A furnishing house wants a double swing-arm wall lamp for its range: two reading lights on one wall mounting.
It hangs beside a bed or sofa, where two people aim their own light by hand.

1. Volume: 2,000 a year, in batches. It sells in the upper middle of the market, so what shows and is touched must feel solid.
2. The maker is a small metalware works that assembles by hand. There is no budget for press dies.
3. The part on the wall is at most 80 mm wide and 180 mm high. It goes on two wall screws, one 120 mm above the other. A fixed house cable, 3 x 1.5 mm² and 9 mm thick, leaves the wall 20 mm above the lower screw, within 5 mm.
4. With the lights aimed down, the middle of one opening is at least 650 mm from the wall, and of the other at least 550 mm. Nothing reaches beyond 900 mm. Overall height is at most 500 mm, and mass at most 1.8 kg.
5. Each arm swings at least 70° to either side of straight out, under a push of 3 N or less at the shade, and stays where it is left. Aimed down, the lights pass each other.
6. Each shade tilts at least 20° every way, turns at least 140° either way, and stays put. A 2.5 N m twist at the end of its turn does no harm.
7. No light sags more than 15 mm under its own weight. Another 10 N at the end of either arm bends nothing for good.
8. Before hanging, an arm pushed to the end of its travel with 5 N at the shade must still turn freely afterwards.
9. Bulbs: E14 golf ball, 45 x 78 mm, 230 V, 25 W at most, hidden in the shade from the side. One switch on the lamp works both. Dry rooms, IP20. Metal within reach is earthed or doubly insulated.
10. Wiring is out of sight along the arms, and no movement winds it up.
11. One installer hangs it alone, with both hands free for the wiring.
12. Colours: black, with brass-coloured fittings.

---

## What hangs on the long arm

A steel shade of about 52,000 mm² in 0.61 sheet weighs 0.25 kg. With holder, bulb and joint, some 0.33 kg (3.2 N) hangs beyond the ball, centred about 640 mm from the pivot. With the tube and swivel body, the long arm tips its pivot with about 2.7 N m. The brief's extra 10 N at 535 mm adds 5.4, so the design case is 8 N m. The short arm's own moment is about 2.2 N m.

The mass limit also bears on the shades: 1 mm sheet would add 0.16 kg to each and take the lamp past 1.8 kg.

## Choices that set the layout

| Question | Option | Result |
|---|---|---|
| Holding the arms | Each on its own post | 8 N m across one 19 mm foot: 420 N prying at thin sheet. Loses |
| | Two posts joined by one spindle | Fixings 60 apart, with the short arm's moment added: (8 + 2.2) / 0.060 = 170 N. Chosen |
| Pivot | Arm turns inside the post | The cord enters from the side, past a moving edge. Loses |
| | Arm turns on a fixed hollow spigot | The cord meets no moving edge. Chosen |
| Cord at the ball | Through a hollow neck | A 5.8 hole with 1 mm walls makes a 7.8 neck, which meets the socket's lip at about 12°; 20° is asked. Loses |
| | In a free loop outside | The neck stays at 5.95 and gives 25°. Chosen |
| End of swing | A stop ahead of the wall | A 20 N push at 0.67 m is 13 N m, more than a slot in a thin tube bears. Loses |
| | The shade lands on the wall | No push reaches the pivot's stop. Chosen |

One arm rises 92 mm from the upper post and the other drops 92 from the lower. As aimed, over 120 mm of height separates the shades, and about 100 separates the upper shade from the lower cord loop.

## A pivot hidden in the post

The spindle is pressed 0.04 tight into both posts. Its 7.95 spigots run 32 mm into the arms' upright legs, reamed to 8.0. The leg has a slot for the stop, which leaves only a 134° strip of tube there. The spigot is therefore relieved to 7.8 past the slot, and the arm bears on the 25 mm beyond it: 2.7 / 0.025 = 108 N at each end.

At 8 N m the sections give:

- plain tube, 9.5 x 1.5: 8,000 / 66 = 121 MPa
- reamed leg: 8,000 / 42.6 = 188 MPa, against 355 for S355
- relieved spigot, 7.8 over a 6 bore: 8,000 / 30.3 = 264 MPa, which leaves S355 little margin at a turned step, hence 42CrMo4

A lined split ring in a groove of the spigot drags 0.6 N m. Side force adds about 0.1, so a little over 1 N at the shade swings the arm. The axis is upright, so nothing drives the arm back.

A bronze key in the post reaches into the slot and allows 96° each way. This keeps the cord from being wound up off the wall, and the lower arm hangs on its key. Its flanks are bevelled 30° and the slot's ends lie flat on them, so a push draws the strip inward instead of prying it out. The box's face closes the key's hole.

The long arm climbs 1.5°, which lifts its end 14 mm against sag.

## A ball that stays where it is put

The head's weight turns the ball with 3.2 N x 75 mm = 0.24 N m. A spring (1.7 wire, three coils, 90 N/mm, squeezed 2 mm) presses with 180 N. The 10 mm ball wedges in a 20° cone: 180 / sin 20° x 0.2 x 3.6 mm, the mean lever round the cone, = 0.38 N m, and the nylon seat adds 0.1 to 0.2.

A 2 mm pin through socket and forked ball lets the shade tilt but not spin. Turning happens on a separate journal, where a disc spring of 450 N clamps two faces at 5.2 mm mean radius. At a friction of 0.17 that holds 0.8 N m. A lug ends the turn at 160° each way.

## A slanted mouth that hangs level

The swivel stands square to the side of a 46° cone, so with the arm level the shade's axis leans outward: 20.5° on the upper arm as aimed, 16.5° on the lower. A mouth cut at 19° brings the opening back to within 3° of level. The bulb's tip lies 113.5 below the top and the short side ends at 116, so the bulb is covered all round.

## Hanging and wiring

The plate goes up first, carrying the terminal block. The lamp's wires end in a plug, in bights long enough to connect before the box is hung. A stud in the box's top then drops into the plate's top ear, and a screw each side fixes it. Box and plate are earthed. Along the arms a sheathed cord and all-insulated holders insulate doubly.

## Pieces and how they are made

At 2,000 a year, bar work, laser cutting and folding need no dies. The ball seat alone justifies a small plain mould.

| Piece | Material | Process | What it asks |
|---|---|---|---|
| Wall plate | S235, 1.9 | laser, fold, powder | reliefs beside ears |
| Wall box | DC01, 1.5 | laser, fold, weld corners, powder | one bend radius |
| Posts | brass C360 | turn, cross-drill, lacquer | stock bar and drills |
| Spindle | 42CrMo4 | turn, drill, phosphate, powder the middle | both ends alike |
| Arms | S355 tube | thread, draw-bend, ream, slot, powder | radius 28, about three diameters |
| Swivel body, socket, shade stud | brass C360 | turn, tap; mill the stud's hexagon | run-out behind threads |
| Ball stud | 42CrMo4 | turn, saw fork, brass plate | thread relief |
| Stop key | phosphor bronze | turn, mill | open flats |
| Cross pin | brass C260 | part off, rivet in place | metal that upsets |
| Stop washer | brass C260 | laser, tumble | flat |
| Saddle washer | S235 | turn, mill, braze into shade | one crowned face |
| Ball seat | PA6 | mould | tapered boss, no undercut |
| Swivel spring | spring steel | coil | closed ends |
| Shade | DC01, 0.61 | spin, mill the mouth, powder | round cone |

Bought: M10 x 1 nipples, nuts and cord grips, E14 holders, friction rings, disc springs, switch, plug-in terminal block, clinch parts and fasteners.

## Order of assembly

1. Press the posts on the spindle in a jig.
2. Build each swivel: ball stud through the socket, body, cross pin, seat, spring, shade stud. Screw it on its arm.
3. Feed the cord, fit thrust washer and friction ring, and slide on the arm. Fit cord bush, stop key and nipple.
4. Put the box over the nipples and tighten the nuts. Check 96° of swing each way: a key put in a quarter turn wrong shortens it.
5. Fit the switch, then shades, holders and cord grips; wire and test.
6. On site: fix and wire the plate, plug in, hang, fit the side screws and bulbs.

## Check against the brief

| Need | Verdict |
|---|---|
| 1 Volume, price | Processes suit 2,000; to be costed before release, and the solid feel judged on a sample |
| 2 No press dies | Met |
| 3 Wall part | Met: 60 x 158, and 68 wide over switch and screw head; screws at 120; a 22 mm hole gives the 9 mm cable at least (22 - 9) / 2 - 1 = 5.5 either way, where 5 is asked |
| 4 Reach, height | Met: openings at 723 and 632, farthest point 811; about 440 high with the cord loops |
| 4 Mass | About 1.6 kg estimated; to be weighed |
| 5 Swing | Met: about 87° each way as aimed, an estimated 79° at the worst aim |
| 5 Push, staying put | About 1.1 N on the long arm and 1.3 on the short; to be tested |
| 5 Passing | Met, aimed down |
| 6 Tilt, turn | Turn met: 160° either way. Tilt met from the arm's line, 25° every way; but from its drawn aim the lower shade has only 25 - 6.5 = 18.5° left downward, short of 20. The buyer must still say which counts; aimed at 5° it would have its 20 |
| 6 Holding, 2.5 N m twist | To be tested; the cross pin sees about 80 MPa in shear |
| 7 Sag | About 10 mm estimated; to be tested |
| 7 Extra 10 N | The tube passes: 188 MPa of 355. The spindle isn't shown to: its slanted cord hole opens the side in tension, so that section must be worked out and the steel's temper set; whole lamp to be tested |
| 8 Push before hanging | 3.3 N m, estimated to leave 0.3° of set with the arm still free; to be tested |
| 9 Bulb, switch, insulation | Bulb and switch met. IP20 met: gaps of 1.9 mm at the wall, under 12.5. Insulation open: holder terminals may reach 100 °C, and the cord's PVC is good for 70. The cores are sleeved there, which doesn't cool them; a heat-resistant cord must be chosen unless they are measured below 70 |
| 10 Wiring | Met: hidden to the arm's end; no stretch twists half a turn |
| 11 Hanging | Met for the house cable, wired on the bare plate. Missed at the plug: one hand then holds the lamp while the other plugs it in. Before release, a wire hanger from plate to box must be added to carry the lamp meanwhile, and the lamp's wires lengthened so that the plug reaches the block from there. Still to be worked out are where the hanger holds, so that the lamp hangs steady with its arms folded and leaves the block within reach, and how the longer wires lie in the box: with the box upright just below the plate, the upper cord must span over 140 from plug to nipple, and it has about 100. The model still lacks both the hanger and the longer wires |
| 12 Colours | Met |

Trade-offs I propose, open until the buyer has answered:

- The wall is the swing's real stop, so a shade can mark it.
- Off the wall the arms must not be forced.
- A hard 60 N pull at an arm's end bends the tube: 60 x 535 / 42.6 = 750 MPa.
- The shades can touch if the lower is turned mouth up and both lean together.

design.py (build123d, millimetres) builds the pieces and their assembly, and ends with product, the parts list, where each made piece names the folder of its shop programs. Its other words: bodies: what moves as one, the first standing still; joins: how the copies of a body hold; joints: a tree, each at 0 in the pose drawn; holds_by: the pair that keeps a setting, or hand, or load; flexible: thin and springy; stops: copies that meet at the end of a range; springs: their two ends; cables: drawn only; order: each copy with the way it comes from, and how far; show: about six seconds of the product at work; stands: false if it is held, hung or bolted down; mounted: what a wall, door or bench holds; set: formed after fitting; yearly: how many are made in a year; spec: the ratings, loads, sizes and flows of such a product; turn: leaves its place by turning. Part 1 of 2:

FILE: design.py
"""Double swing-arm wall lamp: two arms on one fixed hollow spindle, each with a ball swivel and a slant-cut shade."""
from math import cos, radians, sin, sqrt, tan

from build123d import *


# Wall box and plate
MID = 217  # height of the box's middle over the lower shade's tip
DEPTH, BOX_H = 30, 158  # depth from the wall
BOX_W = 60
BOX_T, BOX_R = 1.52, 1.0
CORNER_GAP, CORNER_RELIEF = 0.2, 0.8  # the corners are welded shut and dressed; drawn and made as folded
PLATE_H, PLATE_T, PLATE_R = 152, 1.9, 1.9
BOX_D = DEPTH - PLATE_T
SIDE_SCREW_Z, SIDE_HOLE = 15, 5
EAR_W, EAR_H, EAR_RELIEF, EAR_PLAY, CLINCH_D = 24, 22, 2, 0.25, 5.4  # each ear carries an M4 clinch nut
EAR_X = BOX_W / 2 - BOX_T - EAR_PLAY
HOOK_L, HOOK_HOLE = 6, 4.5  # a stud in the box's top drops into a third ear, and the lamp hangs there for the side screws
HOOK_Y = BOX_H / 2 - BOX_T
WALL_HOLE, WALL_PITCH = 5, 120  # for the installer's two wall screws
M10_HOLE = 10.3  # clears the M10 x 1 lamp thread
CHAMFER = 0.5

# Wiring in the box, across and up from its middle. Box and plate are earthed; arms and shades are double insulated by cord and holder.
CORD_T, CORD_W, CORE_D = 3.1, 5.1, 1.9  # flat mains cord H03VVH2-F 2 x 0.5, which loops edge on; drawn round at its thickness
SLEEVE_D = 2.8  # a heat sleeve of silicone-coated glass braid covers each core in the holder
INLET_Y, INLET_D, SUPPLY_D, SUPPLY_CORE_D = -41, 22, 9, 2.8  # the fixed house cable, NYM 3 x 1.5, stands free in the plate's hole
BLOCK_Y, FIX_X, STANDOFF_D, STANDOFF_H, FIX_H = -5, 10, 4.2, 4, 4.2  # the block stands on two clinched M3 standoffs
POLE_PITCH, BLOCK_L, PLUG_IN_L, BLOCK_H, TIERS = 10, 18, 14, 16, (4.5, 9.5)  # each pole has two entries
FERRULE_D = 1.8  # a twin ferrule 2 x 0.5 takes both arms' live cores into one entry, and leaves the other to the switch
EARTH_AT, BOX_EARTH_Y, CLINCH_STUD = (-20, -50), -48, 4  # clinched M4 studs in the plate and the far side
SWITCH_Y, SWITCH_Z, SWITCH_CUT = 52, 16, (19.4, 12.9)  # standard rocker cut-out for a 1.25 to 2 panel, in the far side

# Posts, spindle and arms; heights from a post's axis
POST_D, POST_L, POST_PITCH, PIVOT = 19.05, 28, 66, 20
CORD_Z, PASSAGE_D, CORD_BEND = -3, 6.5, 9  # the cord runs low in the post, to have room for its bend
NIPPLE_D, NIPPLE_BORE, NIPPLE_L, NIPPLE_IN = 10, 7, 20, 9  # M10 x 1 lamp thread
NIPPLE_TAP, NIPPLE_DRILL = NIPPLE_IN + 1.5, NIPPLE_IN + 3
TUBE_D, BEND_R, RISE = 9.525, 28, 92
TUBE_WALL = 1.5  # leaves 1 under the root of the end's thread
UPPER_RUN, LOWER_RUN = 535, 450
UPPER_CLIMB = 1.5  # the long arm is bent open against its sag
ARM_THREAD, ARM_PITCH = 7.5, 0.794  # 3/8-32 UNEF
SEAT_BORE, ARM_BORE, PLAY, TIGHT = 9.4, 8, 0.05, 0.04  # reamed; the spindle is pressed into both posts and greased in the arms
SPIGOT_D, SPIGOT_L, SPIGOT_EDGE = ARM_BORE - PLAY, 32, 0.3
SPINDLE_BORE, CENTRE_D, RAMP, RAMP_Z = 6, 6.6, 30, -1  # the cord climbs a slanted hole into the spigot's bore
RECESS_D, SHOULDER, THRUST_T = 10, 1.4, 0.5  # the thrust washer lies between shoulder and arm
RING_D, RING_W, RING_Z, RING_PINCH = 7.2, 7, 24, 0.1  # a friction ring in a groove of the spigot drags 0.6 N m
STOP_D, STOP_W, STOP_H, STOP_NOSE, STOP_Z = 4.5, 3, 3.2, 1.1, 6.2  # a flat key in the arm's slot, shut in by the box
STOP_FLANK, STOP_APEX = 30, 2  # its bevelled flanks aim at a point this far from the pivot, and hold the slot's end in
SWING, SLOT_W = 96, 3.5  # the slot outruns the wall, which stops the shade at 87 degrees, and by 94 at any aim
WAIST_D, WAIST_L = 7.8, 7  # the spigot is relieved past the slot, so that only whole tube bears on it
ARM_END = SHOULDER + THRUST_T
SLOT_ANGLE = 180 - SWING - STOP_FLANK
SLOT_X = -STOP_APEX * sin(radians(STOP_FLANK)) / sin(radians(SLOT_ANGLE))  # where the planes of the slot's ends cross: both lie flat on the key
SLOT_Z = STOP_Z - SLOT_W / 2
STOP_L = PIVOT - ARM_BORE / 2 - PLAY
SPINDLE_HALF = POST_PITCH / 2 + ARM_END + SPIGOT_L
SEAT_START = (POST_PITCH - POST_D) / 2
BORE_L = ARM_END + SPIGOT_L - RAMP_Z + SPINDLE_BORE / 2 * tan(radians(RAMP))  # the drill's point carries on the ramp
REAM_L = SPIGOT_L + 3
ARM_PILOT, ARM_PILOT_L = ARM_BORE - 0.2, REAM_L + 1  # the leg is drilled out for the reamer

# Swivel; lengths from the ball's centre, except the body's
SWIVEL_D, BODY_L, BODY_EDGE, NOSE_R, EXIT_Z = 12.7, 27, 0.3, 3, 12.5
EXIT_D, EXIT_PITCH, CHAMBER_D, CHAMBER_L = 8, 1, 8.7, 17  # M8 x 1 for the cord bush
BALL_D, BALL_OUT = 10, 4.5
NECK_BORE, NECK_L = 6, 3.5  # the neck runs on into the body, which takes its bending
NECK_D, BALL_THREAD, BALL_THREAD_L, BALL_FLAT = NECK_BORE - PLAY, 5, 6.5, 4.5
RELIEF_D, RELIEF_W, NECK_R = 3.9, 1.5, 0.2
PIN_D, PIN_SINK, FORK_W, FORK_Z = 2, 3, 2.1, -1.3  # a riveted cross pin in the forked ball lets the socket tilt but not spin
LIP, LIP_BORE, LIP_D, LIP_R, SOCKET_END = 2.5, 9, 10, 4, 22
LIP_L = sqrt(LIP_R ** 2 - (LIP_R - (SWIVEL_D - LIP_D) / 2) ** 2)
SOCKET_BORE, WEDGE, PLUG_D, PLUG_PITCH, PLUG_RELIEF = 10.2, 20, 11, 0.75, 10  # the ball sits dry in a cone
WEDGE_Z = [(d / 2 * cos(radians(WEDGE)) - BALL_D / 2) / sin(radians(WEDGE)) for d in (LIP_BORE, SOCKET_BORE)]
CUP_D, CUP_L = 8.7, 6.5  # the plug's threaded skirt guides the spring
SEAT_Z, SEAT_H, SEAT_D, SEAT_HOLE = 2.6, 3, 9.8, 2.2
BOSS_D, BOSS_TIP, BOSS_H, BOSS_T = 4.8, 4.2, 2.2, 1.2  # a cored boss centres the spring, and carries the gate in its free middle
# 180 N on the ball gives about 0.5 N m of friction against the head's 0.24; the shade stud's flange sets it.
SPRING_D, SPRING_WIRE, SPRING_COILS, SPRING_L, SPRING_FREE = 8.5, 1.7, 3, 11, 13
SPRING_Z = SEAT_Z + SEAT_H
PLUG_Z = SPRING_Z + SPRING_L
TILT = 25  # the lip meets the neck
UPPER_DIP, LOWER_DIP = 4, 6.5  # the shades as aimed

# The shade turns on its stud: 450 N from a disc spring gives about 0.8 N m, and a keyed lug ends the turn
FLANGE_T, FLANGE_HOLE, JOURNAL, SADDLE_D, SADDLE_H = 1.2, 13, 8, 22, 3.5
HEX, HEX_L, HEX_PLAY, STUD_D, STUD_L, DISC_H = 7, 1.9, 0.15, 6, 10, 0.85
TURN_END, LUG_T, LUG_HUB, LUG_R, STOP_PIN_D, STOP_PIN_L, STOP_PIN_R = 160, 2.66, 13.6, 10, 2.5, 6, 8.5
STOP_PIN_BORE = 2.48  # reamed under size, to grip the ISO 2338 m6 pin
LUG_W = 2 * STOP_PIN_R * sin(radians(TURN_END)) - STOP_PIN_D

# Shade; lengths along its short side
TOP_D, CONE, SLANT, SHORT_SIDE, MOUNT_AT, TOP_R = 44, 23, 19, 126, 44, 2
SHADE_T = 0.61
GRIP_D, GRIP_H, BUSH_D, BUSH_H, GRIP_BORE = 13.5, 8.5, 9, 5, CORD_W + 0.7
HOLDER_L, CONTACT_Z, TERMINAL_Z, TOOTHED_T = 57, 34, 20, 0.9  # E14 holder on a toothed washer
HOLDER_Z = SHADE_T + TOOTHED_T
LUG_Z = SOCKET_END + SHADE_T + SADDLE_H

BASE = (Align.CENTER, Align.CENTER, Align.MIN)
TOP = (Align.CENTER, Align.CENTER, Align.MAX)


def on_cone(s):
    """Radius and depth of the shade's outside, s along its side."""
    return TOP_D / 2 + s * sin(radians(CONE)), s * cos(radians(CONE))


MOUNT = Plane((-on_cone(MOUNT_AT)[0], 0, on_cone(MOUNT_AT)[1]), (0, -1, 0), (cos(radians(CONE)), 0, sin(radians(CONE))))
MOUTH = Plane((-on_cone(SHORT_SIDE)[0], 0, on_cone(SHORT_SIDE)[1]), (0, 1, 0), (-sin(radians(SLANT)), 0, cos(radians(SLANT))))
SADDLE_R = on_cone(MOUNT_AT)[0] / cos(radians(CONE))  # the shade's curvature at the swivel
CROWN_R = SADDLE_R - SHADE_T - 1.5  # the saddle washer's, with a gap for the braze


def channel(plane, width, height, t, r):
    """Section of a sheet with both edges folded up."""
    with BuildSketch(plane) as section:
        with Locations((0, height)):
            RectangleRounded(width, 2 * height, r + t)
            RectangleRounded(width - 2 * t, 2 * (height - t), r, mode=Mode.SUBTRACT)
            Rectangle(width, height, align=(Align.CENTER, Align.MIN), mode=Mode.SUBTRACT)
    return section.sketch


def rims(builder):
    """The outer circular edges of a round piece, lowest first."""
    return [group.sort_by(SortBy.RADIUS)[-1] for group in builder.edges().filter_by(GeomType.CIRCLE).group_by(Axis.Z)]


def make_wall_box():
    """Face on z = 0, sides rising toward the wall; +y is down."""
    bend = BOX_R + BOX_T
    with BuildPart() as box:
        extrude(channel(Plane.XZ, BOX_W, BOX_D, BOX_T, BOX_R), BOX_H / 2, both=True)
        with GridLocations(0, BOX_H, 1, 2):
            Box(BOX_W - 2 * bend, 2 * (bend + CORNER_RELIEF), BOX_T, align=BASE, mode=Mode.SUBTRACT)
        extrude(channel(Plane.YZ, BOX_H, BOX_D, BOX_T, BOX_R), BOX_W / 2 - bend - CORNER_RELIEF, both=True)
        with Locations((0, 0, BOX_D)), GridLocations(0, BOX_H - BOX_T, 1, 2):
            Box(BOX_W - 2 * (BOX_T + CORNER_GAP), BOX_T, BOX_D - bend - CORNER_RELIEF, align=TOP)
        with GridLocations(0, POST_PITCH + 2 * CORD_Z, 1, 2):
            Hole(M10_HOLE / 2)
        with Locations(Plane.XZ), Locations((0, DEPTH - SIDE_SCREW_Z)):
            Cylinder(CLINCH_STUD / 2, BOX_H, align=BASE, mode=Mode.SUBTRACT)
        with Locations(Plane.YZ), Locations((0, DEPTH - SIDE_SCREW_Z)):
            Hole(SIDE_HOLE / 2)
        with BuildSketch(Plane.YZ), Locations((-SWITCH_Y, DEPTH - SWITCH_Z)):
            Rectangle(*SWITCH_CUT)
        with BuildSketch(Plane.YZ), Locations((-BOX_EARTH_Y, DEPTH - SWITCH_Z)):
            Circle(CLINCH_STUD / 2)
        extrude(amount=BOX_W, mode=Mode.SUBTRACT)
    return box.part


def make_wall_plate():
    relief = PLATE_R + PLATE_T + EAR_RELIEF
    with BuildPart() as plate:
        with BuildSketch():
            RectangleRounded(BOX_W, PLATE_H, PLATE_R)
            with GridLocations(BOX_W, 0, 2, 1):
                Rectangle(BOX_W - 2 * (EAR_X - relief), EAR_W + 2 * EAR_RELIEF, mode=Mode.SUBTRACT)
            with Locations((0, HOOK_Y)):
                Rectangle(EAR_W + 2 * EAR_RELIEF, 2 * relief, mode=Mode.SUBTRACT)
        extrude(amount=PLATE_T)
        extrude(channel(Plane.XZ, 2 * EAR_X, EAR_H, PLATE_T, PLATE_R), EAR_W / 2, both=True)
        extrude(split(channel(Plane.YZ, 2 * HOOK_Y, EAR_H, PLATE_T, PLATE_R), Plane.ZX, mode=Mode.PRIVATE), EAR_W / 2, both=True)
        with GridLocations(0, WALL_PITCH, 1, 2):
            Hole(WALL_HOLE / 2)
        with Locations((0, INLET_Y)):
            Hole(INLET_D / 2)
        with Locations(EARTH_AT):
            Hole(CLINCH_STUD / 2)
        with Locations((0, BLOCK_Y)), GridLocations(2 * FIX_X, 0, 2, 1):
            Hole(STANDOFF_D / 2)
        with Locations(Plane.YZ), Locations((0, SIDE_SCREW_Z)):
            Hole(CLINCH_D / 2)
        with Locations(Plane.XZ), Locations((0, SIDE_SCREW_Z)):
            Hole(HOOK_HOLE / 2)
    return plate.part


def drilled(d, depth):
    """The room of a hole with the drill's point, up from z = 0."""
    with BuildPart() as room:
        Cylinder(d / 2, depth, align=BASE)
        with Locations((0, 0, depth)):
            Cone(d / 2, 0, d / 2 / tan(radians(59)), align=BASE)
    return room.part


def make_post():
    """Its foot on z = 0; the arm enters from +y."""
    with BuildPart() as post:
        Cylinder(POST_D / 2, POST_L, align=BASE)
        chamfer(rims(post)[-1], CHAMFER)
        with Locations((0, CORD_Z)):
            Cylinder(NIPPLE_D / 2, NIPPLE_TAP, align=BASE, mode=Mode.SUBTRACT)
            add(drilled(NIPPLE_D - 1, NIPPLE_DRILL), mode=Mode.SUBTRACT)
            Cylinder(PASSAGE_D / 2, PIVOT, align=BASE, mode=Mode.SUBTRACT)
        with Locations((0, STOP_Z)):
            Cylinder(STOP_D / 2, PIVOT, align=BASE, mode=Mode.SUBTRACT)
        with Locations(Plane((0, SHOULDER, PIVOT), z_dir=(0, 1, 0))):
            Hole(SEAT_BORE / 2)
            Cylinder(RECESS_D / 2, POST_D, align=BASE, mode=Mode.SUBTRACT)
    return post.part


def make_spindle():
    with BuildPart() as spindle:
        Cylinder(SPIGOT_D / 2, SPINDLE_HALF, align=BASE)
        chamfer(rims(spindle)[-1], SPIGOT_EDGE)
        Cylinder((SEAT_BORE + TIGHT) / 2, POST_PITCH / 2 + SHOULDER, align=BASE)
        Cylinder(TUBE_D / 2, SEAT_START, align=BASE)
        with Locations((0, 0, POST_PITCH / 2 + RING_Z)):
            add(make_ring(RING_D, TUBE_D, RING_W), mode=Mode.SUBTRACT)
        with Locations((0, 0, POST_PITCH / 2 + SHOULDER)):
            add(make_ring(WAIST_D, TUBE_D, WAIST_L), mode=Mode.SUBTRACT)
        with Locations(Plane.YX), Locations((0, 0, -SPINDLE_HALF)):
            add(drilled(SPINDLE_BORE, BORE_L), mode=Mode.SUBTRACT)
            Cone(CENTRE_D / 2, 0, CENTRE_D / 2 / tan(radians(30)), align=BASE, mode=Mode.SUBTRACT)  # a centre, which also eases the cord
        with Locations((0, 0, POST_PITCH / 2 + RAMP_Z)):
            Cylinder(SPINDLE_BORE / 2, TUBE_D, rotation=(0, 90 - RAMP, 0), align=TOP, mode=Mode.SUBTRACT)
        mirror(about=Plane.XY)
    return spindle.part


def make_stop_key():
    """Its tail on z = 0; the bevelled nose is hollowed to the spigot, so that it meets the arm's whole wall."""
    with BuildPart() as key:
        Box(STOP_W, STOP_H, STOP_L + 1, align=BASE)
        with BuildSketch(Plane.XZ):
            apex = PIVOT - STOP_APEX
            half = apex * tan(radians(STOP_FLANK))
            Polygon((0, apex), (-half, 0), (half, 0), align=None)
        extrude(amount=STOP_H, both=True, mode=Mode.INTERSECT)
        Cylinder((STOP_D - PLAY) / 2, STOP_L - STOP_NOSE, align=BASE)
        with Locations((0, 0, STOP_L + ARM_BORE / 2)):
            Cylinder(ARM_BORE / 2, STOP_D, rotation=(90, 0, 0), mode=Mode.SUBTRACT)
    return key.part


def on_run(climb, s):
    """A place on an arm's run, s from the corner: z along the tube."""
    return Pos(0, 0, RISE) * Rot(0, -climb, 0) * Plane.YZ.offset(s).location


def on_slot_end(s):
    """A place in the plane of the slot's +y end, s from where it crosses the other."""
    return SLOT_X + s * cos(radians(SLOT_ANGLE)), s * sin(radians(SLOT_ANGLE))


def make_arm(run, climb):
    with BuildPart() as arm:
        with BuildLine():
            FilletPolyline((0, 0, ARM_END), (0, 0, RISE), on_run(climb, run + ARM_THREAD).position, radius=BEND_R)
        with BuildSketch(Plane.XY.offset(ARM_END)):
            Circle(TUBE_D / 2)
            Circle(TUBE_D / 2 - TUBE_WALL, mode=Mode.SUBTRACT)
        sweep()
        with Locations((0, 0, ARM_END)):
            add(drilled(ARM_PILOT, ARM_PILOT_L), mode=Mode.SUBTRACT)
            Cylinder(ARM_BORE / 2, REAM_L, align=BASE, mode=Mode.SUBTRACT)
        with BuildSketch(Plane.XY.offset(SLOT_Z)):
            x, y = on_slot_end(TUBE_D)
            Polygon((SLOT_X, 0), (x, y), (-TUBE_D, y), (-TUBE_D, -y), (x, -y), align=None)
        extrude(amount=SLOT_W, mode=Mode.SUBTRACT)
    return arm.part


def make_upper_arm():
    return make_arm(UPPER_RUN, UPPER_CLIMB)


def make_lower_arm():
    return make_arm(LOWER_RUN, 0)


def make_swivel_body():
    """The arm enters at z = 0; the cord leaves toward +y."""
    with BuildPart() as body:
        Cylinder(SWIVEL_D / 2, BODY_L, align=BASE)
        fillet(rims(body)[-1], NOSE_R)
        chamfer(rims(body)[0], BODY_EDGE)
        Cylinder(TUBE_D / 2, ARM_THREAD + 1, align=BASE, mode=Mode.SUBTRACT)
        Cylinder(CHAMBER_D / 2, CHAMBER_L, align=BASE, mode=Mode.SUBTRACT)
        with Locations((0, 0, BODY_L)):
            CounterBoreHole(BALL_THREAD / 2, NECK_BORE / 2, NECK_L)
        with Locations(Plane((0, 0, EXIT_Z), z_dir=(0, 1, 0))):
            Cylinder(EXIT_D / 2, SWIVEL_D, align=BASE, mode=Mode.SUBTRACT)
    return body.part


def make_ball_stud():
    with BuildPart() as stud:
        with Locations((0, 0, -BALL_OUT - NECK_L)):
            Cylinder(BALL_THREAD / 2, BALL_THREAD_L, align=TOP)
            chamfer(rims(stud)[0], CHAMFER)
            Cylinder(BALL_THREAD, RELIEF_W, align=TOP, mode=Mode.SUBTRACT)
            Cylinder(RELIEF_D / 2, RELIEF_W, align=TOP)
            Cylinder(NECK_D / 2, BALL_OUT + NECK_L, align=BASE)
        Sphere(BALL_D / 2)
        fillet(stud.edges().filter_by(GeomType.CIRCLE).filter_by_position(Axis.Z, 0.1 - BALL_OUT, -1), NECK_R)
        split(bisect_by=Plane.XY.offset(BALL_FLAT), keep=Keep.BOTTOM)
        with BuildSketch(Plane.YZ):
            root = FORK_Z - BALL_D / 2 * tan(radians(TILT))
            Polygon((0, FORK_Z), (BALL_D / 2, root), (BALL_D / 2, BALL_D), (-BALL_D / 2, BALL_D), (-BALL_D / 2, root), align=None)
        extrude(amount=FORK_W / 2, both=True, mode=Mode.SUBTRACT)
    return stud.part


def make_swivel_socket():
    r = SWIVEL_D / 2
    with BuildPart() as socket:
        with BuildSketch(Plane.XZ):
            with BuildLine():
                Polyline((LIP_D / 2, -LIP), (LIP_BORE / 2, -LIP), (LIP_BORE / 2, WEDGE_Z[0]), (SOCKET_BORE / 2, WEDGE_Z[1]),
                         (SOCKET_BORE / 2, SOCKET_END), (r, SOCKET_END), (r, LIP_L - LIP))
                RadiusArc((r, LIP_L - LIP), (LIP_D / 2, -LIP), LIP_R)
            make_face()
        revolve(axis=Axis.Z)
        with Locations((0, 0, PLUG_Z - CUP_L - 1)):
            Cylinder(PLUG_D / 2, SOCKET_END, align=BASE, mode=Mode.SUBTRACT)
        with Locations(Plane.XZ.offset(r), Plane.ZX.offset(r)):
            CounterSinkHole(PIN_D / 2, PIN_SINK / 2, r, counter_sink_angle=90)
    return socket.part


def make_cross_pin():
    """As set: both ends are spun over into the socket's countersinks, which leaves the shank straight and free in the fork."""
    with BuildPart() as pin:
        Cylinder(PIN_D / 2, SWIVEL_D / 2, align=BASE)
        with Locations((0, 0, SWIVEL_D / 2)):
            Cone(PIN_D / 2, PIN_SINK / 2, (PIN_SINK - PIN_D) / 2, align=TOP)
        mirror(about=Plane.XY)
        Sphere(SWIVEL_D / 2, mode=Mode.INTERSECT)
    return pin.part


def make_ball_seat():
    with BuildPart() as seat:
        with Locations((0, 0, SEAT_Z)):
            Cylinder(SEAT_D / 2, SEAT_H, align=BASE)
        with Locations((0, 0, SPRING_Z)):
            Cone(BOSS_D / 2, BOSS_TIP / 2, BOSS_H, align=BASE)
        Sphere(BALL_D / 2, mode=Mode.SUBTRACT)
        Cylinder(SEAT_HOLE / 2, SPRING_Z + BOSS_H - BOSS_T, align=BASE, mode=Mode.SUBTRACT)
    return seat.part


def make_ring(bore, outside, height):
    with BuildPart() as ring:
        Cylinder(outside / 2, height, align=BASE)
        Hole(bore / 2)
    return ring.part


def make_swivel_spring():
    return make_ring(SPRING_D - 2 * SPRING_WIRE, SPRING_D, SPRING_L)

def make_shade_stud():
    """Its flange seats on the socket's end; the shade turns on the journal, and the hexagon keys the stop washer."""
    with BuildPart() as stud:
        with Locations((0, 0, PLUG_Z - CUP_L)):
            Cylinder(PLUG_D / 2, SOCKET_END - RELIEF_W - PLUG_Z + CUP_L, align=BASE)
            chamfer(rims(stud)[0], CHAMFER)
            Cylinder(CUP_D / 2, CUP_L, align=BASE, mode=Mode.SUBTRACT)
        with Locations((0, 0, SOCKET_END)):
            Cylinder(PLUG_RELIEF / 2, RELIEF_W, align=TOP)
            Cylinder(SWIVEL_D / 2, FLANGE_T, align=BASE)
            Cylinder((JOURNAL - PLAY) / 2, LUG_Z - CHAMFER - SOCKET_END, align=BASE)
        with BuildSketch(Plane.XY.offset(LUG_Z - CHAMFER)):
            RegularPolygon(HEX / 2, 6, major_radius=False)
            Circle((JOURNAL - PLAY) / 2, mode=Mode.INTERSECT)
        extrude(amount=CHAMFER + HEX_L)
        with Locations((0, 0, LUG_Z + HEX_L)):
            Cylinder(STUD_D / 2, STUD_L, align=BASE)
        chamfer(rims(stud)[-1], CHAMFER)
    return stud.part


def make_saddle_washer():
    """Brazed inside the shade, it is the shade's bearing and spreads the swivel's moment; its crown lies on z = 0."""
    with BuildPart() as washer:
        Cylinder(SADDLE_D / 2, SADDLE_H, align=BASE)
        with Locations((0, 0, CROWN_R)):
            Cylinder(CROWN_R, 2 * SADDLE_D, rotation=(90, 0, 0), mode=Mode.INTERSECT)
        Hole(JOURNAL / 2)
        Cylinder(FLANGE_HOLE / 2, FLANGE_T - SHADE_T, align=BASE, mode=Mode.SUBTRACT)
        with Locations((0, -STOP_PIN_R)):
            Hole(STOP_PIN_BORE / 2)
    return washer.part


def make_stop_washer():
    """Of its six places on the hexagon it takes the one that puts the lug over the stud."""
    with BuildPart() as washer:
        with BuildSketch():
            Circle(LUG_HUB / 2)
            Rectangle(LUG_W, LUG_R, align=(Align.CENTER, Align.MIN))
            RegularPolygon((HEX + HEX_PLAY) / 2, 6, major_radius=False, mode=Mode.SUBTRACT)
        extrude(amount=LUG_T)
    return washer.part


def make_shade():
    """Top on z = 0, opening toward +z, short side toward -x."""
    rim, depth = on_cone(2 * SHORT_SIDE)
    with BuildPart() as shade:
        with BuildSketch(Plane.XZ) as section:
            Polygon((0, 0), (TOP_D / 2, 0), (rim, depth), (0, depth), align=None)
            fillet(section.vertices().group_by(Axis.Y)[0].sort_by(Axis.X)[-1], TOP_R)
        revolve(axis=Axis.Z)
        offset(amount=-SHADE_T, openings=shade.faces().sort_by(Axis.Z)[-1])
        split(bisect_by=MOUTH, keep=Keep.BOTTOM)
        Hole(M10_HOLE / 2)
        with Locations(MOUNT):
            Cylinder(FLANGE_HOLE / 2, 4, mode=Mode.SUBTRACT)
    return shade.part


def make_screw(d, length, head_d, head_h):
    """ISO 7045 pan head screw with its cross recess."""
    with BuildPart() as screw:
        Cylinder(head_d / 2, head_h, align=BASE)
        fillet(rims(screw)[-1], 0.55 * head_h)
        Cylinder(d / 2, length, align=TOP)
        with BuildSketch(Plane.XY.offset(head_h)):
            Rectangle(d, d / 4)
            Rectangle(d / 4, d)
        extrude(amount=-head_h / 2, mode=Mode.SUBTRACT)
    return screw.part


def make_nut(d, flats, height):
    with BuildPart() as nut:
        with BuildSketch():
            RegularPolygon(flats / 2, 6, major_radius=False)
            Circle(d / 2, mode=Mode.SUBTRACT)
        extrude(amount=height)
    return nut.part


def make_clinch_nut():
    with BuildPart() as nut:
        Cylinder(7.9 / 2, 2, align=BASE)
        Cylinder(CLINCH_D / 2, 0.9, align=TOP)
        Hole(4 / 2)
    return nut.part


def make_friction_ring():
    """Sprung into the spigot's groove, and squeezed by the arm's bore."""
    with BuildPart() as ring:
        add(make_ring(RING_D, ARM_BORE + RING_PINCH, RING_W))
        Box(1, ARM_BORE, RING_W, align=(Align.CENTER, Align.MIN, Align.MIN), mode=Mode.SUBTRACT)
    return ring.part


def make_cord_bush():
    """Stands on the swivel body at z = 0; its grub screw, toward the arm, anchors the cord."""
    with BuildPart() as bush:
        with Locations((0, 0, BUSH_H)):
            Cylinder(BUSH_D / 2, 3, align=TOP)
            chamfer(rims(bush)[-1], CHAMFER)
            Cylinder(EXIT_D / 2, BUSH_H + 3, align=TOP)
        with Locations((0, 0, BUSH_H - 1.7)):
            Cylinder(1.1, BUSH_D / 2 + 1.5, rotation=(-90, 0, 0), align=BASE)
        Hole(GRIP_BORE / 2)
    return bush.part


def make_cord_grip():
    with BuildPart() as grip:
        with BuildSketch():
            Circle(GRIP_D / 2)
            with PolarLocations(GRIP_D / 2 + 0.2, 16):
                Circle(0.7, mode=Mode.SUBTRACT)
        extrude(amount=-GRIP_H)
        Cylinder(10 / 2, 8, align=BASE)
        Hole(GRIP_BORE / 2)
    return grip.part


def make_lampholder():
    """M10 x 1 entry at z = 0, then the terminal chamber, then the E14 socket."""
    with BuildPart() as holder:
        with BuildSketch(Plane.XZ):
            Polygon((5, 0), (9, 0), (9, 5), (14, 12), (14, HOLDER_L), (10, HOLDER_L), (10, 50), (7, 50), (7, CONTACT_Z),
                    (0, CONTACT_Z), (0, TERMINAL_Z), (11, TERMINAL_Z), (11, 13), (5, 8), align=None)
        revolve(axis=Axis.Z)
    return holder.part


def make_bulb():
    """P45 bulb, its E14 foot contact on z = 0."""
    with BuildPart() as bulb:
        Cylinder(14 / 2, 18, align=BASE)
        with BuildSketch(Plane.XZ):
            with BuildLine():
                Polyline((0, 78), (0, 18), (8.5, 18), (8.5, 26), (18, 42))
                ThreePointArc((18, 42), (22.5, 55.5), (0, 78))
            make_face()
        revolve(axis=Axis.Z)
    return bulb.part


def make_terminal_block(length, fixed):
    """One half of the plug-in block: wires enter at -y; at +y the fixed half has four sockets, the lamp's half four pins."""
    with BuildPart() as block:
        Box(4 * POLE_PITCH, length, BLOCK_H, align=BASE)
        with Locations((0, 0, BLOCK_H)):
            if fixed:
                with GridLocations(2 * FIX_X, 0, 2, 1):
                    CounterBoreHole(1.6, 3, BLOCK_H - FIX_H)
            with GridLocations(POLE_PITCH, 6, 4, 2):
                Hole(1.8, 3)
        with Locations(Plane.XZ.offset(length / 2)), Locations(*[(0, z) for z in TIERS]), GridLocations(POLE_PITCH, 0, 4, 1):
            Hole(1.6, 8)
        with Locations(Plane.XZ.offset(-length / 2)), Locations((0, BLOCK_H / 2)), GridLocations(POLE_PITCH, 0, 4, 1):
            Cylinder(1.5, 8, align=BASE if fixed else TOP, mode=Mode.SUBTRACT if fixed else Mode.ADD)
    return block.part


def make_nipple_cap():
    """Screwed on the nipple's end, z = 0, it keeps the cord off the steel."""
    with BuildPart() as cap:
        Cylinder(6.5, 3, align=BASE)
        Cylinder(6.5, 1.5, align=TOP)
        Cylinder(NIPPLE_D / 2, 3, align=BASE, mode=Mode.SUBTRACT)
        Hole(SPINDLE_BORE / 2)
    return cap.part


def make_pin(d, length):
    with BuildPart() as pin:
        Cylinder(d / 2, length, align=BASE)
    return pin.part


def make_earth_tag():
    with BuildPart() as tag:
        Cylinder(4, 0.8, align=BASE)
        Box(3.6, 14, 0.8, align=(Align.CENTER, Align.MAX, Align.MIN))
        with Locations((0, -11, 0)):
            Box(3.6, 6, 3, align=BASE)
        Hole(4.3 / 2)
    return tag.part


def make_switch():
    with BuildPart() as switch:
        Box(21, 15, 2, align=BASE)
        Box(19, 12.7, 11, align=TOP)
        with Locations((0, 0, -11)), GridLocations(7, 0, 2, 1):
            Box(0.8, 4.8, 6.1, align=TOP)
        with BuildSketch(Plane.XZ):
            Polygon((-8.3, 2), (8.3, 2), (8.3, 5.1), (-8.3, 3), align=None)
        extrude(amount=5, both=True)
    return switch.part


# Places. WALL: x across, y up, z out of the wall. Pairs are upper, lower.
WALL = Plane.YZ.location * Pos(0, MID, 0)
BLOCK = WALL * Pos(0, BLOCK_Y, STANDOFF_H)
SIDES = [WALL * Pos(0, 0, SIDE_SCREW_Z) * Rot(0, a, 0) * Pos(0, 0, BOX_W / 2) for a in (-90, 90)]
SWITCH = WALL * Plane((BOX_W / 2, SWITCH_Y, SWITCH_Z), (0, 1, 0), (1, 0, 0)).location
EARTHS = [WALL * Pos(*EARTH_AT, PLATE_T) * Rot(0, 0, 180), WALL * Plane((BOX_W / 2 - BOX_T, BOX_EARTH_Y, SWITCH_Z), (0, 0, -1), (-1, 0, 0)).location]
SPINDLE = Pos(DEPTH + PIVOT, 0, MID)
POSTS = [WALL * Rot(0, 0, a) * Pos(0, POST_PITCH / 2, DEPTH) for a in (0, 180)]
NIPPLES = [post * Pos(0, CORD_Z) for post in POSTS]
ARMS = [SPINDLE * Rot(a, 0, 0) * Pos(0, 0, POST_PITCH / 2) for a in (0, 180)]
BODIES = [ARMS[0] * on_run(UPPER_CLIMB, UPPER_RUN), ARMS[1] * on_run(0, LOWER_RUN) * Rot(0, 0, 180)]
EXITS = [body * Pos(0, SWIVEL_D / 2, EXIT_Z) * Rot(-90, 0, 0) for body in BODIES]
BALLS = [body * Pos(0, 0, BODY_L + BALL_OUT) for body in BODIES]
HEADS = [ball * Rot(dip, 0, 0) for ball, dip in zip(BALLS, (UPPER_DIP, LOWER_DIP))]
SHADES = [head * Pos(0, 0, SOCKET_END) * MOUNT.location.inverse() for head in HEADS]

if __name__ == "__main__":
    post, body, ball, socket, seat = make_post(), make_swivel_body(), make_ball_stud(), make_swivel_socket(), make_ball_seat()
    spring, stud, saddle, shade = make_swivel_spring(), make_shade_stud(), make_saddle_washer(), make_shade()
    assembly = Compound(children=[
        WALL * make_wall_plate(),  # Wall plate-1
        WALL * Pos(0, 0, DEPTH) * Rot(180, 0, 0) * make_wall_box(),  # Wall box-1
        *[at * make_screw(4, 6, 8, 3.1) for at in SIDES],  # Side screw
        *[at * Pos(0, 0, EAR_X - PLATE_T - BOX_W / 2) * Rot(180, 0, 0) * make_clinch_nut() for at in SIDES],  # Ear nut
        *[at * post for at in POSTS],  # Post
        *[at * Pos(0, 0, NIPPLE_IN - NIPPLE_L) * make_ring(NIPPLE_BORE, NIPPLE_D, NIPPLE_L) for at in NIPPLES],  # Nipple
        *[at * Pos(0, 0, -BOX_T - TOOTHED_T) * make_ring(10.5, 18, TOOTHED_T) for at in NIPPLES],  # Post washer
        *[at * Pos(0, 0, -BOX_T - TOOTHED_T - 5) * make_nut(10, 16, 5) for at in NIPPLES],  # Post nut
        *[at * Pos(0, 0, NIPPLE_IN - NIPPLE_L) * make_nipple_cap() for at in NIPPLES],  # Nipple cap
        SPINDLE * make_spindle(),  # Spindle-1
        *[at * Pos(0, 0, SHOULDER) * make_ring(ARM_BORE + 0.1, RECESS_D - 0.1, THRUST_T) for at in ARMS],  # Thrust washer
        *[at * Pos(0, 0, RING_Z) * make_friction_ring() for at in ARMS],  # Friction ring
        ARMS[0] * make_upper_arm(),  # Upper arm-1
        ARMS[1] * make_lower_arm(),  # Lower arm-1
        *[at * Pos(0, STOP_Z) * make_stop_key() for at in POSTS],  # Stop key
        *[at * body for at in BODIES],  # Swivel body
        *[at * make_cord_bush() for at in EXITS],  # Cord bush
        *[at * ball for at in BALLS],  # Ball stud
        *[at * socket for at in HEADS],  # Swivel socket
        *[at * Rot(90, 0, 0) * make_cross_pin() for at in HEADS],  # Cross pin
        *[at * seat for at in HEADS],  # Ball seat
        *[at * Pos(0, 0, SPRING_Z) * spring for at in HEADS],  # Swivel spring
        *[at * stud for at in HEADS],  # Shade stud
        *[at * shade for at in SHADES],  # Shade
        *[at * Pos(0, 0, SOCKET_END + SHADE_T) * saddle for at in HEADS],  # Saddle washer
        *[at * Pos(0, -STOP_PIN_R, LUG_Z + LUG_T - STOP_PIN_L) * make_pin(STOP_PIN_D, STOP_PIN_L) for at in HEADS],  # Stop pin
        *[at * Pos(0, 0, LUG_Z) * make_stop_washer() for at in HEADS],  # Stop washer
        *[at * Pos(0, 0, LUG_Z + LUG_T) * make_ring(6.2, 12.5, DISC_H) for at in HEADS],  # Disc spring
        *[at * Pos(0, 0, LUG_Z + LUG_T + DISC_H) * make_nut(STUD_D, 10, 7) for at in HEADS],  # Shade nut
        *[at * make_cord_grip() for at in SHADES],  # Cord grip
        *[at * Pos(0, 0, SHADE_T) * make_ring(10.5, 18, TOOTHED_T) for at in SHADES],  # Holder washer
        *[at * Pos(0, 0, HOLDER_Z) * make_lampholder() for at in SHADES],  # Lampholder
        *[at * Pos(0, 0, HOLDER_Z + CONTACT_Z) * make_bulb() for at in SHADES],  # Bulb
        SWITCH * make_switch(),  # Switch-1
        WALL * Pos(0, BOX_H / 2, SIDE_SCREW_Z) * Rot(90, 0, 0) * make_pin(CLINCH_STUD, HOOK_L),  # Hook stud-1
        *[BLOCK * Pos(x, 0, -STANDOFF_H) * make_ring(3, STANDOFF_D, STANDOFF_H) for x in (-FIX_X, FIX_X)],  # Short standoff
        BLOCK * make_terminal_block(BLOCK_L, True),  # Terminal block-1
        BLOCK * Pos(0, (BLOCK_L + PLUG_IN_L) / 2) * Rot(0, 0, 180) * make_terminal_block(PLUG_IN_L, False),  # Terminal plug-1
        *[BLOCK * Pos(x, 0, FIX_H) * make_screw(3, 8, 5.6, 2.4) for x in (-FIX_X, FIX_X)],  # Fixing screw
        *[at * Pos(0, 0, -t) * make_pin(CLINCH_STUD, 10) for at, t in zip(EARTHS, (PLATE_T, BOX_T))],  # Earth stud
        *[at * make_ring(4.3, 8, 0.5) for at in EARTHS],  # Earth washer
        *[at * Pos(0, 0, 0.5) * make_earth_tag() for at in EARTHS],  # Earth tag
        *[at * Pos(0, 0, 0.5 + 0.8) * make_nut(4, 7, 3.2) for at in EARTHS],  # Earth nut
    ])


def point(place, *xyz):
    return list((place * Pos(*xyz)).position)


def way(place, *xyz):
    return list((place * Pos(*xyz)).position - place.position)


def via(body, place, *stations):
    """Stations of a cable: a point and a direction each, in the coordinates of a place."""
    return [[body, point(place, *at), way(place, *to)] for at, to in stations]


def core(colour, stations, d=CORE_D):
    return {"d": d, "finish": f"{colour} plastic", "through": stations}


def thread(d, pitch, z0, z1, male=True):
    return {"male": male, "d": d, "pitch": pitch, "from": [0, 0, z0], "to": [0, 0, z1]}


X, Y, Z, XN, YN, ZN = (1, 0, 0), (0, 1, 0), (0, 0, 1), (-1, 0, 0), (0, -1, 0), (0, 0, -1)
EARTH_POLE, NEUTRAL, SWITCHED, LIVE = [(k - 1.5) * POLE_PITCH for k in range(4)]
BELOW, ABOVE = BLOCK_Y - BLOCK_L / 2 + 6, BLOCK_Y + BLOCK_L / 2 + PLUG_IN_L - 6
LOW, HIGH = [STANDOFF_H + z for z in TIERS]
SUPPLY = [((0, INLET_Y, 0), Z), ((0, INLET_Y, 3), Z)]
TABS = [((BOX_W / 2 - 16, SWITCH_Y + dy, SWITCH_Z), X) for dy in (3.5, -3.5)]
IN_TAG = ((0, -13, 2), Y)
FERRULE = [((SWITCHED, y, HIGH), YN) for y in (ABOVE + 6, ABOVE)]
# All the lamp's wires end in the plug, and lie in bights so that it reaches the block before the box is hung.
CORD_BIGHTS = [[((-3, 54, 8), Y), ((-11, 66, 9), XN), ((-19, 55, 9), YN), ((-7, 38, 12.5), (0.6, -0.8, 0))],
               [((3, 50, 13), Y), ((-8, 63, 20), XN), ((-19, 48, 22), YN), ((-17, -10, 23), YN), ((-11, -25, 12.5), (0.8, -0.6, -0.1))]]
SWITCH_BIGHTS = [[((14, 34, 8), Y), ((23, 58, 6), Y), ((15, 70, 9), XN), ((6, 62, 14), YN)], [((18, 34, 12), Y), ((21, 40, 19), Y), ((13, 42, 24), XN), ((7, 45, 19), ZN)]]
EARTH_BIGHT = [((-19, 30, 8), (-0.7, 0.7, 0)), ((-22.5, 22, 7), YN), ((-22.5, -8, 7), YN), ((-22, -20, 22), YN), ((12, -18, 24), X)]


def arm_cord(i, name, climb):
    """Two cores from the plug; their sheath runs through post, spindle, arm and swivel, and loops to the holder."""
    arm, head, tier = f"{name} arm", f"{name} head", (LOW, HIGH)[i]
    tangent, low = BEND_R * tan(radians(45 - climb / 2)), CORD_Z - 1
    end = (0, ABOVE + 14, tier)
    sheath = (via("frame", WALL, (end, Y), *CORD_BIGHTS[i])
              + via("frame", NIPPLES[i], ((0, 0, NIPPLE_IN - NIPPLE_L), Z))
              + via("frame", ARMS[i], ((1 - CORD_BEND, 0, low), X), ((1, 0, low + CORD_BEND), Z), ((0, 0, ARM_END + SPIGOT_L), Z))
              + via(arm, ARMS[i], ((0, 0, RISE - tangent), Z))
              + via(arm, ARMS[i] * on_run(climb, tangent), ((0, 0, 0), Z))
              + via(arm, BODIES[i], ((0, 0, -20), Z), ((0, -1.5, EXIT_Z - 6), Z))
              + via(arm, EXITS[i], ((0, 0, -2), Z), ((0, 0, BUSH_H), Z))
              + via(arm, BODIES[i], *LOOPS[i])
              + via(head, SHADES[i], ((0, 0, -GRIP_H), Z), ((0, 0, 11), Z)))
    cables = [{"d": CORD_T, "finish": "black plastic", "through": sheath}]
    for colour, entry, terminal in (("brown", FERRULE[:1], 5), ("blue", [((NEUTRAL, y, tier), YN) for y in (ABOVE + 6, ABOVE)], -5)):
        cables.append(core(colour, via("frame", WALL, (end, YN), *entry)))
        cables.append(core(colour, via(head, SHADES[i], ((0, 0, 11), Z), ((terminal, 0, HOLDER_Z + TERMINAL_Z), Z)), SLEEVE_D))
    return cables


# The free loops, in the coordinates of each swivel body
LOOPS = [[((0, 26, 4), (0, 0.85, -0.5)), ((0, 48, -3), Y), ((0, 77, 38), Z)],
         [((0, 28, 7), (0, 0.95, -0.3)), ((0, 51, 4), Y), ((0, 80, 42), Z)]]


def arm_steps(n, arm):
    i = n - 1
    along, aim, out = way(BODIES[i], *Z), way(HEADS[i], *Z), way(ARMS[i], *Z)
    return [
        {"group": f"swivel {n}", "steps": [
            {"put": [f"Swivel socket-{n}"]},
            {"put": [f"Ball stud-{n}"], "from": aim, "travel": 40},
            {"put": [f"Swivel body-{n}"], "from": [-v for v in along], "travel": 15},
            {"put": [f"Cross pin-{n}"], "from": way(HEADS[i], *Y), "travel": 15},
            {"put": [f"Ball seat-{n}"], "from": aim, "travel": 25},
            {"put": [f"Swivel spring-{n}"], "from": aim, "travel": 25},
            {"put": [f"Shade stud-{n}"], "from": aim, "travel": 15}]},
        {"group": f"arm {n}", "steps": [{"put": [arm]}, {"put": [f"@swivel {n}"], "from": along, "travel": 15}]},
        {"put": [f"Thrust washer-{n}"], "from": out, "travel": 40},
        {"put": [f"Friction ring-{n}"], "from": out, "travel": 15},
        # The cord is first pushed up the post and out of the spigot, then drawn through the arm by a wire
        {"put": [f"@arm {n}"], "from": out, "travel": 40},
        {"put": [f"Cord bush-{n}"], "from": way(EXITS[i], *Z), "travel": 15},
        {"put": [f"Stop key-{n}", f"Nipple-{n}"], "from": XN, "travel": 20},
    ]


def shade_steps(n):
    i = n - 1
    aim, axis = way(HEADS[i], *Z), way(SHADES[i], *Z)
    inside = {"path": [way(HEADS[i], 0, 0, 14), way(SHADES[i], 0, 0, 120)]}
    return [
        {"group": f"bearing {n}", "steps": [{"put": [f"Saddle washer-{n}"]}, {"put": [f"Stop pin-{n}"], "from": aim, "travel": 10}]},
        {"group": f"shade {n}", "steps": [{"put": [f"Shade-{n}"]}, {"put": [f"@bearing {n}"], **inside}]},  # brazed and coated beforehand
        {"put": [f"@shade {n}"], "from": aim, "travel": 20},
        *[{"put": [f"{piece}-{n}"], **inside} for piece in ("Stop washer", "Disc spring", "Shade nut")],
        {"put": [f"Holder washer-{n}"], "from": axis, "travel": 160},
        {"put": [f"Lampholder-{n}"], "from": axis, "travel": 160},
        {"put": [f"Cord grip-{n}"], "from": [-v for v in axis], "travel": 15},
    ]


NAMES, ARM_COPIES, DIPS = ("upper", "lower"), ("Upper arm-1", "Lower arm-1"), (UPPER_DIP, LOWER_DIP)
ON_ARM = ("Swivel body", "Cord bush", "Ball stud")
ON_SOCKET = ("Swivel socket", "Cross pin", "Ball seat", "Swivel spring", "Shade stud", "Stop washer", "Disc spring", "Shade nut")
ON_HEAD = ("Shade", "Saddle washer", "Stop pin", "Cord grip", "Holder washer", "Lampholder", "Bulb")
BLACK, BRASS = "#262423 paint", {"material": "brass C360", "finish": "brass"}
BLOCK_UNIT = {"bought": "plug-in terminal block 2.5 mm2 250 V, 4 poles: live, switched live, neutral and leading earth", "material": "PA6", "finish": "white plastic", "grams": 12}
STANDOFFS = ["Short standoff-1", "Short standoff-2"]
POST_THREAD = {"male": False, "d": NIPPLE_D, "pitch": 1, "from": [0, CORD_Z, 0], "to": [0, CORD_Z, NIPPLE_TAP]}
EXIT_THREAD = {"male": False, "d": EXIT_D, "pitch": EXIT_PITCH, "from": [0, SWIVEL_D / 2, EXIT_Z], "to": [0, SWIVEL_D / 2 - 3, EXIT_Z]}

ARM_THREADS = [{"male": True, "d": TUBE_D, "pitch": ARM_PITCH, "from": point(on_run(climb, run), 0, 0, ARM_THREAD), "to": point(on_run(climb, run), 0, 0, 0)}
               for run, climb in ((UPPER_RUN, UPPER_CLIMB), (LOWER_RUN, 0))]

product = {
    "name": "Double swing-arm wall lamp",
    "yearly": 2000,
    "pieces": {
        "Wall plate": {"folder": "wall_plate", "material": "mild steel S235", "finish": BLACK},
        "Wall box": {"folder": "wall_box", "material": "steel DC01", "finish": BLACK},
        "Post": {"folder": "post", **BRASS, "threads": [POST_THREAD]},
        "Spindle": {"folder": "spindle", "material": "alloy steel 42CrMo4", "finish": BLACK},
        "Upper arm": {"folder": "upper_arm", "material": "structural steel S355", "finish": BLACK, "threads": ARM_THREADS[:1]},
        "Lower arm": {"folder": "lower_arm", "material": "structural steel S355", "finish": BLACK, "threads": ARM_THREADS[1:]},
        "Swivel body": {"folder": "swivel_body", **BRASS, "threads": [thread(TUBE_D, ARM_PITCH, 0, ARM_THREAD + 1, False), thread(BALL_THREAD, 0.8, BODY_L - NECK_L, CHAMBER_L, False), EXIT_THREAD]},
        "Ball stud": {"folder": "ball_stud", "material": "alloy steel 42CrMo4", "finish": "brass", "threads": [thread(BALL_THREAD, 0.8, -BALL_OUT - NECK_L - BALL_THREAD_L, -BALL_OUT - NECK_L - RELIEF_W)]},
        "Stop key": {"folder": "stop_key", "material": "phosphor bronze", "finish": "bronze"},
        "Swivel socket": {"folder": "swivel_socket", **BRASS, "threads": [thread(PLUG_D, PLUG_PITCH, SOCKET_END, PLUG_Z - CUP_L - 1, False)]},
        "Cross pin": {"folder": "cross_pin", "material": "brass C260", "finish": "brass", "set": True},
        "Ball seat": {"folder": "ball_seat", "material": "PA6", "finish": "white plastic"},
        "Swivel spring": {"folder": "swivel_spring", "material": "spring steel", "finish": "blackened steel"},
        "Shade stud": {"folder": "shade_stud", **BRASS, "threads": [thread(PLUG_D, PLUG_PITCH, PLUG_Z - CUP_L, SOCKET_END - RELIEF_W)]},
        "Saddle washer": {"folder": "saddle_washer", "material": "mild steel S235", "finish": "white paint"},
        "Stop washer": {"folder": "stop_washer", "material": "brass C260", "finish": "brass"},
        "Shade": {"folder": "shade", "material": "steel DC01", "finish": "#353334 paint", "inside": "white paint"},
        "Side screw": {"bought": "ISO7045 M4x6", "finish": "blackened steel"},
        "Post washer": {"bought": "toothed washer DIN 6797 J 10.5", "material": "steel", "finish": "zinc steel", "grams": 1},
        "Post nut": {"bought": "ISO4035 M10x1"},
        "Nipple": {"bought": f"threaded lamp nipple M10x1 x {NIPPLE_L}", "material": "steel", "finish": "zinc steel", "grams": 5, "threads": [thread(NIPPLE_D, 1, 0, NIPPLE_L)]},
        "Nipple cap": {"bought": "cord bush, female M10x1", "material": "PA6", "finish": "white plastic", "grams": 0.4, "threads": [thread(NIPPLE_D, 1, 3, 0, False)]},
        "Thrust washer": {"bought": "nylon washer 8 x 10 x 0.5", "material": "PA6", "finish": "black plastic", "grams": 0.1},
        "Friction ring": {"bought": "split tolerance ring for friction hinges, PTFE lined, 8 bore x 7, slips at 0.6 N m", "material": "spring steel", "finish": "steel", "grams": 0.3, "flexible": True},
        "Stop pin": {"bought": f"ISO2338 {STOP_PIN_D}x{STOP_PIN_L}"},
        "Holder washer": {"bought": "toothed washer DIN 6797 J 10.5", "material": "steel", "finish": "zinc steel", "grams": 1},
        "Disc spring": {"bought": f"disc spring DIN 2093 A 12.5 x 6.2 x 0.7, free height 1, 450 N at {DISC_H}", "material": "spring steel", "finish": "blackened steel", "grams": 0.5, "flexible": True},
        "Shade nut": {"bought": "ISO7040 M6"},
        "Cord bush": {"bought": "cord grip M8x1 with grub screw", "material": "PA6", "finish": "black plastic", "grams": 0.4, "threads": [thread(EXIT_D, EXIT_PITCH, -3, 2)]},
        "Cord grip": {"bought": "cord grip M10x1 with strain relief clamp", "material": "PA6", "finish": "black plastic", "grams": 2, "threads": [thread(10, 1, 0, 8)]},
        "Lampholder": {"bought": "all-insulated lampholder E14 250 V 2 A T210 for class II, M10x1 entry with locking screw", "material": "bakelite", "finish": "black plastic", "grams": 18,
                       "threads": [thread(10, 1, 0, 8, False), thread(14, 2.82, 50, CONTACT_Z, False)]},
        "Bulb": {"bought": "bulb E14 P45 230 V 25 W", "material": "glass", "finish": "white glass", "grams": 15, "threads": [thread(14, 2.82, 0, 16)]},
        "Switch": {"bought": "SWITCH rocker", "finish": "black plastic"},
        "Terminal block": BLOCK_UNIT,
        "Terminal plug": BLOCK_UNIT,
        "Short standoff": {"bought": f"STANDOFF M3x{STANDOFF_H}"},
        "Hook stud": {"bought": f"STUD M4x{HOOK_L}", "finish": BLACK},
        "Ear nut": {"bought": "CLINCH M4"},
        "Fixing screw": {"bought": "ISO7045 M3x8"},
        "Earth stud": {"bought": "STUD M4x10"},
        "Earth washer": {"bought": "toothed washer DIN 6797 A 4.3", "material": "steel", "finish": "zinc steel", "grams": 0.1},
        "Earth tag": {"bought": "ring terminal M4 for the earth wire", "material": "copper", "finish": "tin", "grams": 0.7},
        "Earth nut": {"bought": "ISO4032 M4"},
    },
    "bodies": {
        "frame": ["Wall plate-1"],
        **{f"{name} arm": [ARM_COPIES[i]] + [f"{piece}-{i + 1}" for piece in ON_ARM] for i, name in enumerate(NAMES)},
        **{f"{name} socket": [f"{piece}-{i + 1}" for piece in ON_SOCKET] for i, name in enumerate(NAMES)},
        **{f"{name} head": [f"{piece}-{i + 1}" for piece in ON_HEAD] for i, name in enumerate(NAMES)},
    },
    "joins": [*[[part, "Wall plate-1", "press"] for part in ("Earth stud-1", "Ear nut-1", "Ear nut-2", *STANDOFFS)],  # clinched
              ["Earth stud-2", "Wall box-1", "press"], ["Hook stud-1", "Wall box-1", "press"], ["Switch-1", "Wall box-1", "snap"],
              *[join for n in (1, 2) for join in (["Spindle-1", f"Post-{n}", "press"],  # in a jig that sets the pitch and faces the cord holes
                                                  [f"Swivel body-{n}", ARM_COPIES[n - 1], "glue"],  # locking compound, cord exit up
                                                  [f"Ball stud-{n}", f"Swivel body-{n}", "glue"],  # locking compound on neck and thread
                                                  [f"Shade stud-{n}", f"Swivel socket-{n}", "glue"],  # locking compound
                                                  [f"Cross pin-{n}", f"Swivel socket-{n}", "stake"],
                                                  [f"Stop pin-{n}", f"Saddle washer-{n}", "press"],
                                                  [f"Saddle washer-{n}", f"Shade-{n}", "solder"])]],  # silver braze, by torch
    "joints": [joint for i, name in enumerate(NAMES) for joint in (
        {"name": f"{name} swing", "type": "hinge", "on": "frame", "moves": f"{name} arm", "at": point(ARMS[i], 0, 0, SPIGOT_L / 2), "axis": Z,
         "range": [-SWING, SWING], "holds_by": [f"Friction ring-{i + 1}", ARM_COPIES[i]]},  # the slot's range; on a wall the shade lands first
        # Tilt and lean end where the lip meets the neck; the cross pin leaves only its play to turn in
        {"name": f"{name} aim", "type": "ball", "on": f"{name} arm", "moves": f"{name} socket", "at": point(BALLS[i], 0, 0, 0), "axis": way(HEADS[i], *Z),
         "range": {"tilt": [1 - TILT, TILT - 1], "lean": [DIPS[i] - TILT, DIPS[i] + TILT], "turn": [-0.5, 0.5]},
         "holds_by": [f"Ball seat-{i + 1}", f"Ball stud-{i + 1}"]},
        {"name": f"{name} turn", "type": "hinge", "on": f"{name} socket", "moves": f"{name} head", "at": point(HEADS[i], 0, 0, LUG_Z - 1.5), "axis": way(HEADS[i], *Z),
         "range": [-TURN_END, TURN_END], "holds_by": [f"Stop washer-{i + 1}", f"Saddle washer-{i + 1}"]})],
    "stops": [stop for i, name in enumerate(NAMES) for side in (-1, 1) for stop in (
        {"joint": f"{name} swing", "at": side * SWING, "between": [ARM_COPIES[i], f"Stop key-{i + 1}"]},
        {"joint": f"{name} turn", "at": side * TURN_END, "between": [f"Stop pin-{i + 1}", f"Stop washer-{i + 1}"]})],
    "springs": [{"copy": f"Swivel spring-{i + 1}", "from": [f"{name} socket", point(HEADS[i], 0, 0, SPRING_Z)], "to": [f"{name} socket", point(HEADS[i], 0, 0, PLUG_Z)]}
                for i, name in enumerate(NAMES)],
    "cables": [  # the earth cores are green and yellow
        {"d": SUPPLY_D, "finish": "white plastic", "through": via("frame", WALL, *SUPPLY)},
        *[core(colour, via("frame", WALL, SUPPLY[-1], ((pole, BELOW - 8, HIGH), Y), ((pole, BELOW, HIGH), Y)), SUPPLY_CORE_D)
          for colour, pole in (("brown", LIVE), ("blue", NEUTRAL), ("green", EARTH_POLE))],
        core("green", via("frame", WALL, ((EARTH_POLE, BELOW, LOW), YN), ((EARTH_POLE, BELOW - 8, LOW), YN)) + via("frame", EARTHS[0], IN_TAG)),
        core("green", via("frame", WALL, ((EARTH_POLE, ABOVE, LOW), Y), ((EARTH_POLE, ABOVE + 8, LOW), Y), *EARTH_BIGHT) + via("frame", EARTHS[1], IN_TAG)),
        *[core("brown", via("frame", WALL, ((pole, ABOVE, tier), Y), ((pole, ABOVE + 8, tier), Y), *bight, tab))
          for pole, tier, bight, tab in zip((SWITCHED, LIVE), (LOW, HIGH), SWITCH_BIGHTS, TABS)],
        *arm_cord(0, "upper", UPPER_CLIMB), *arm_cord(1, "lower", 0),
        {"d": FERRULE_D, "finish": "tin", "through": via("frame", WALL, *FERRULE)},
    ],
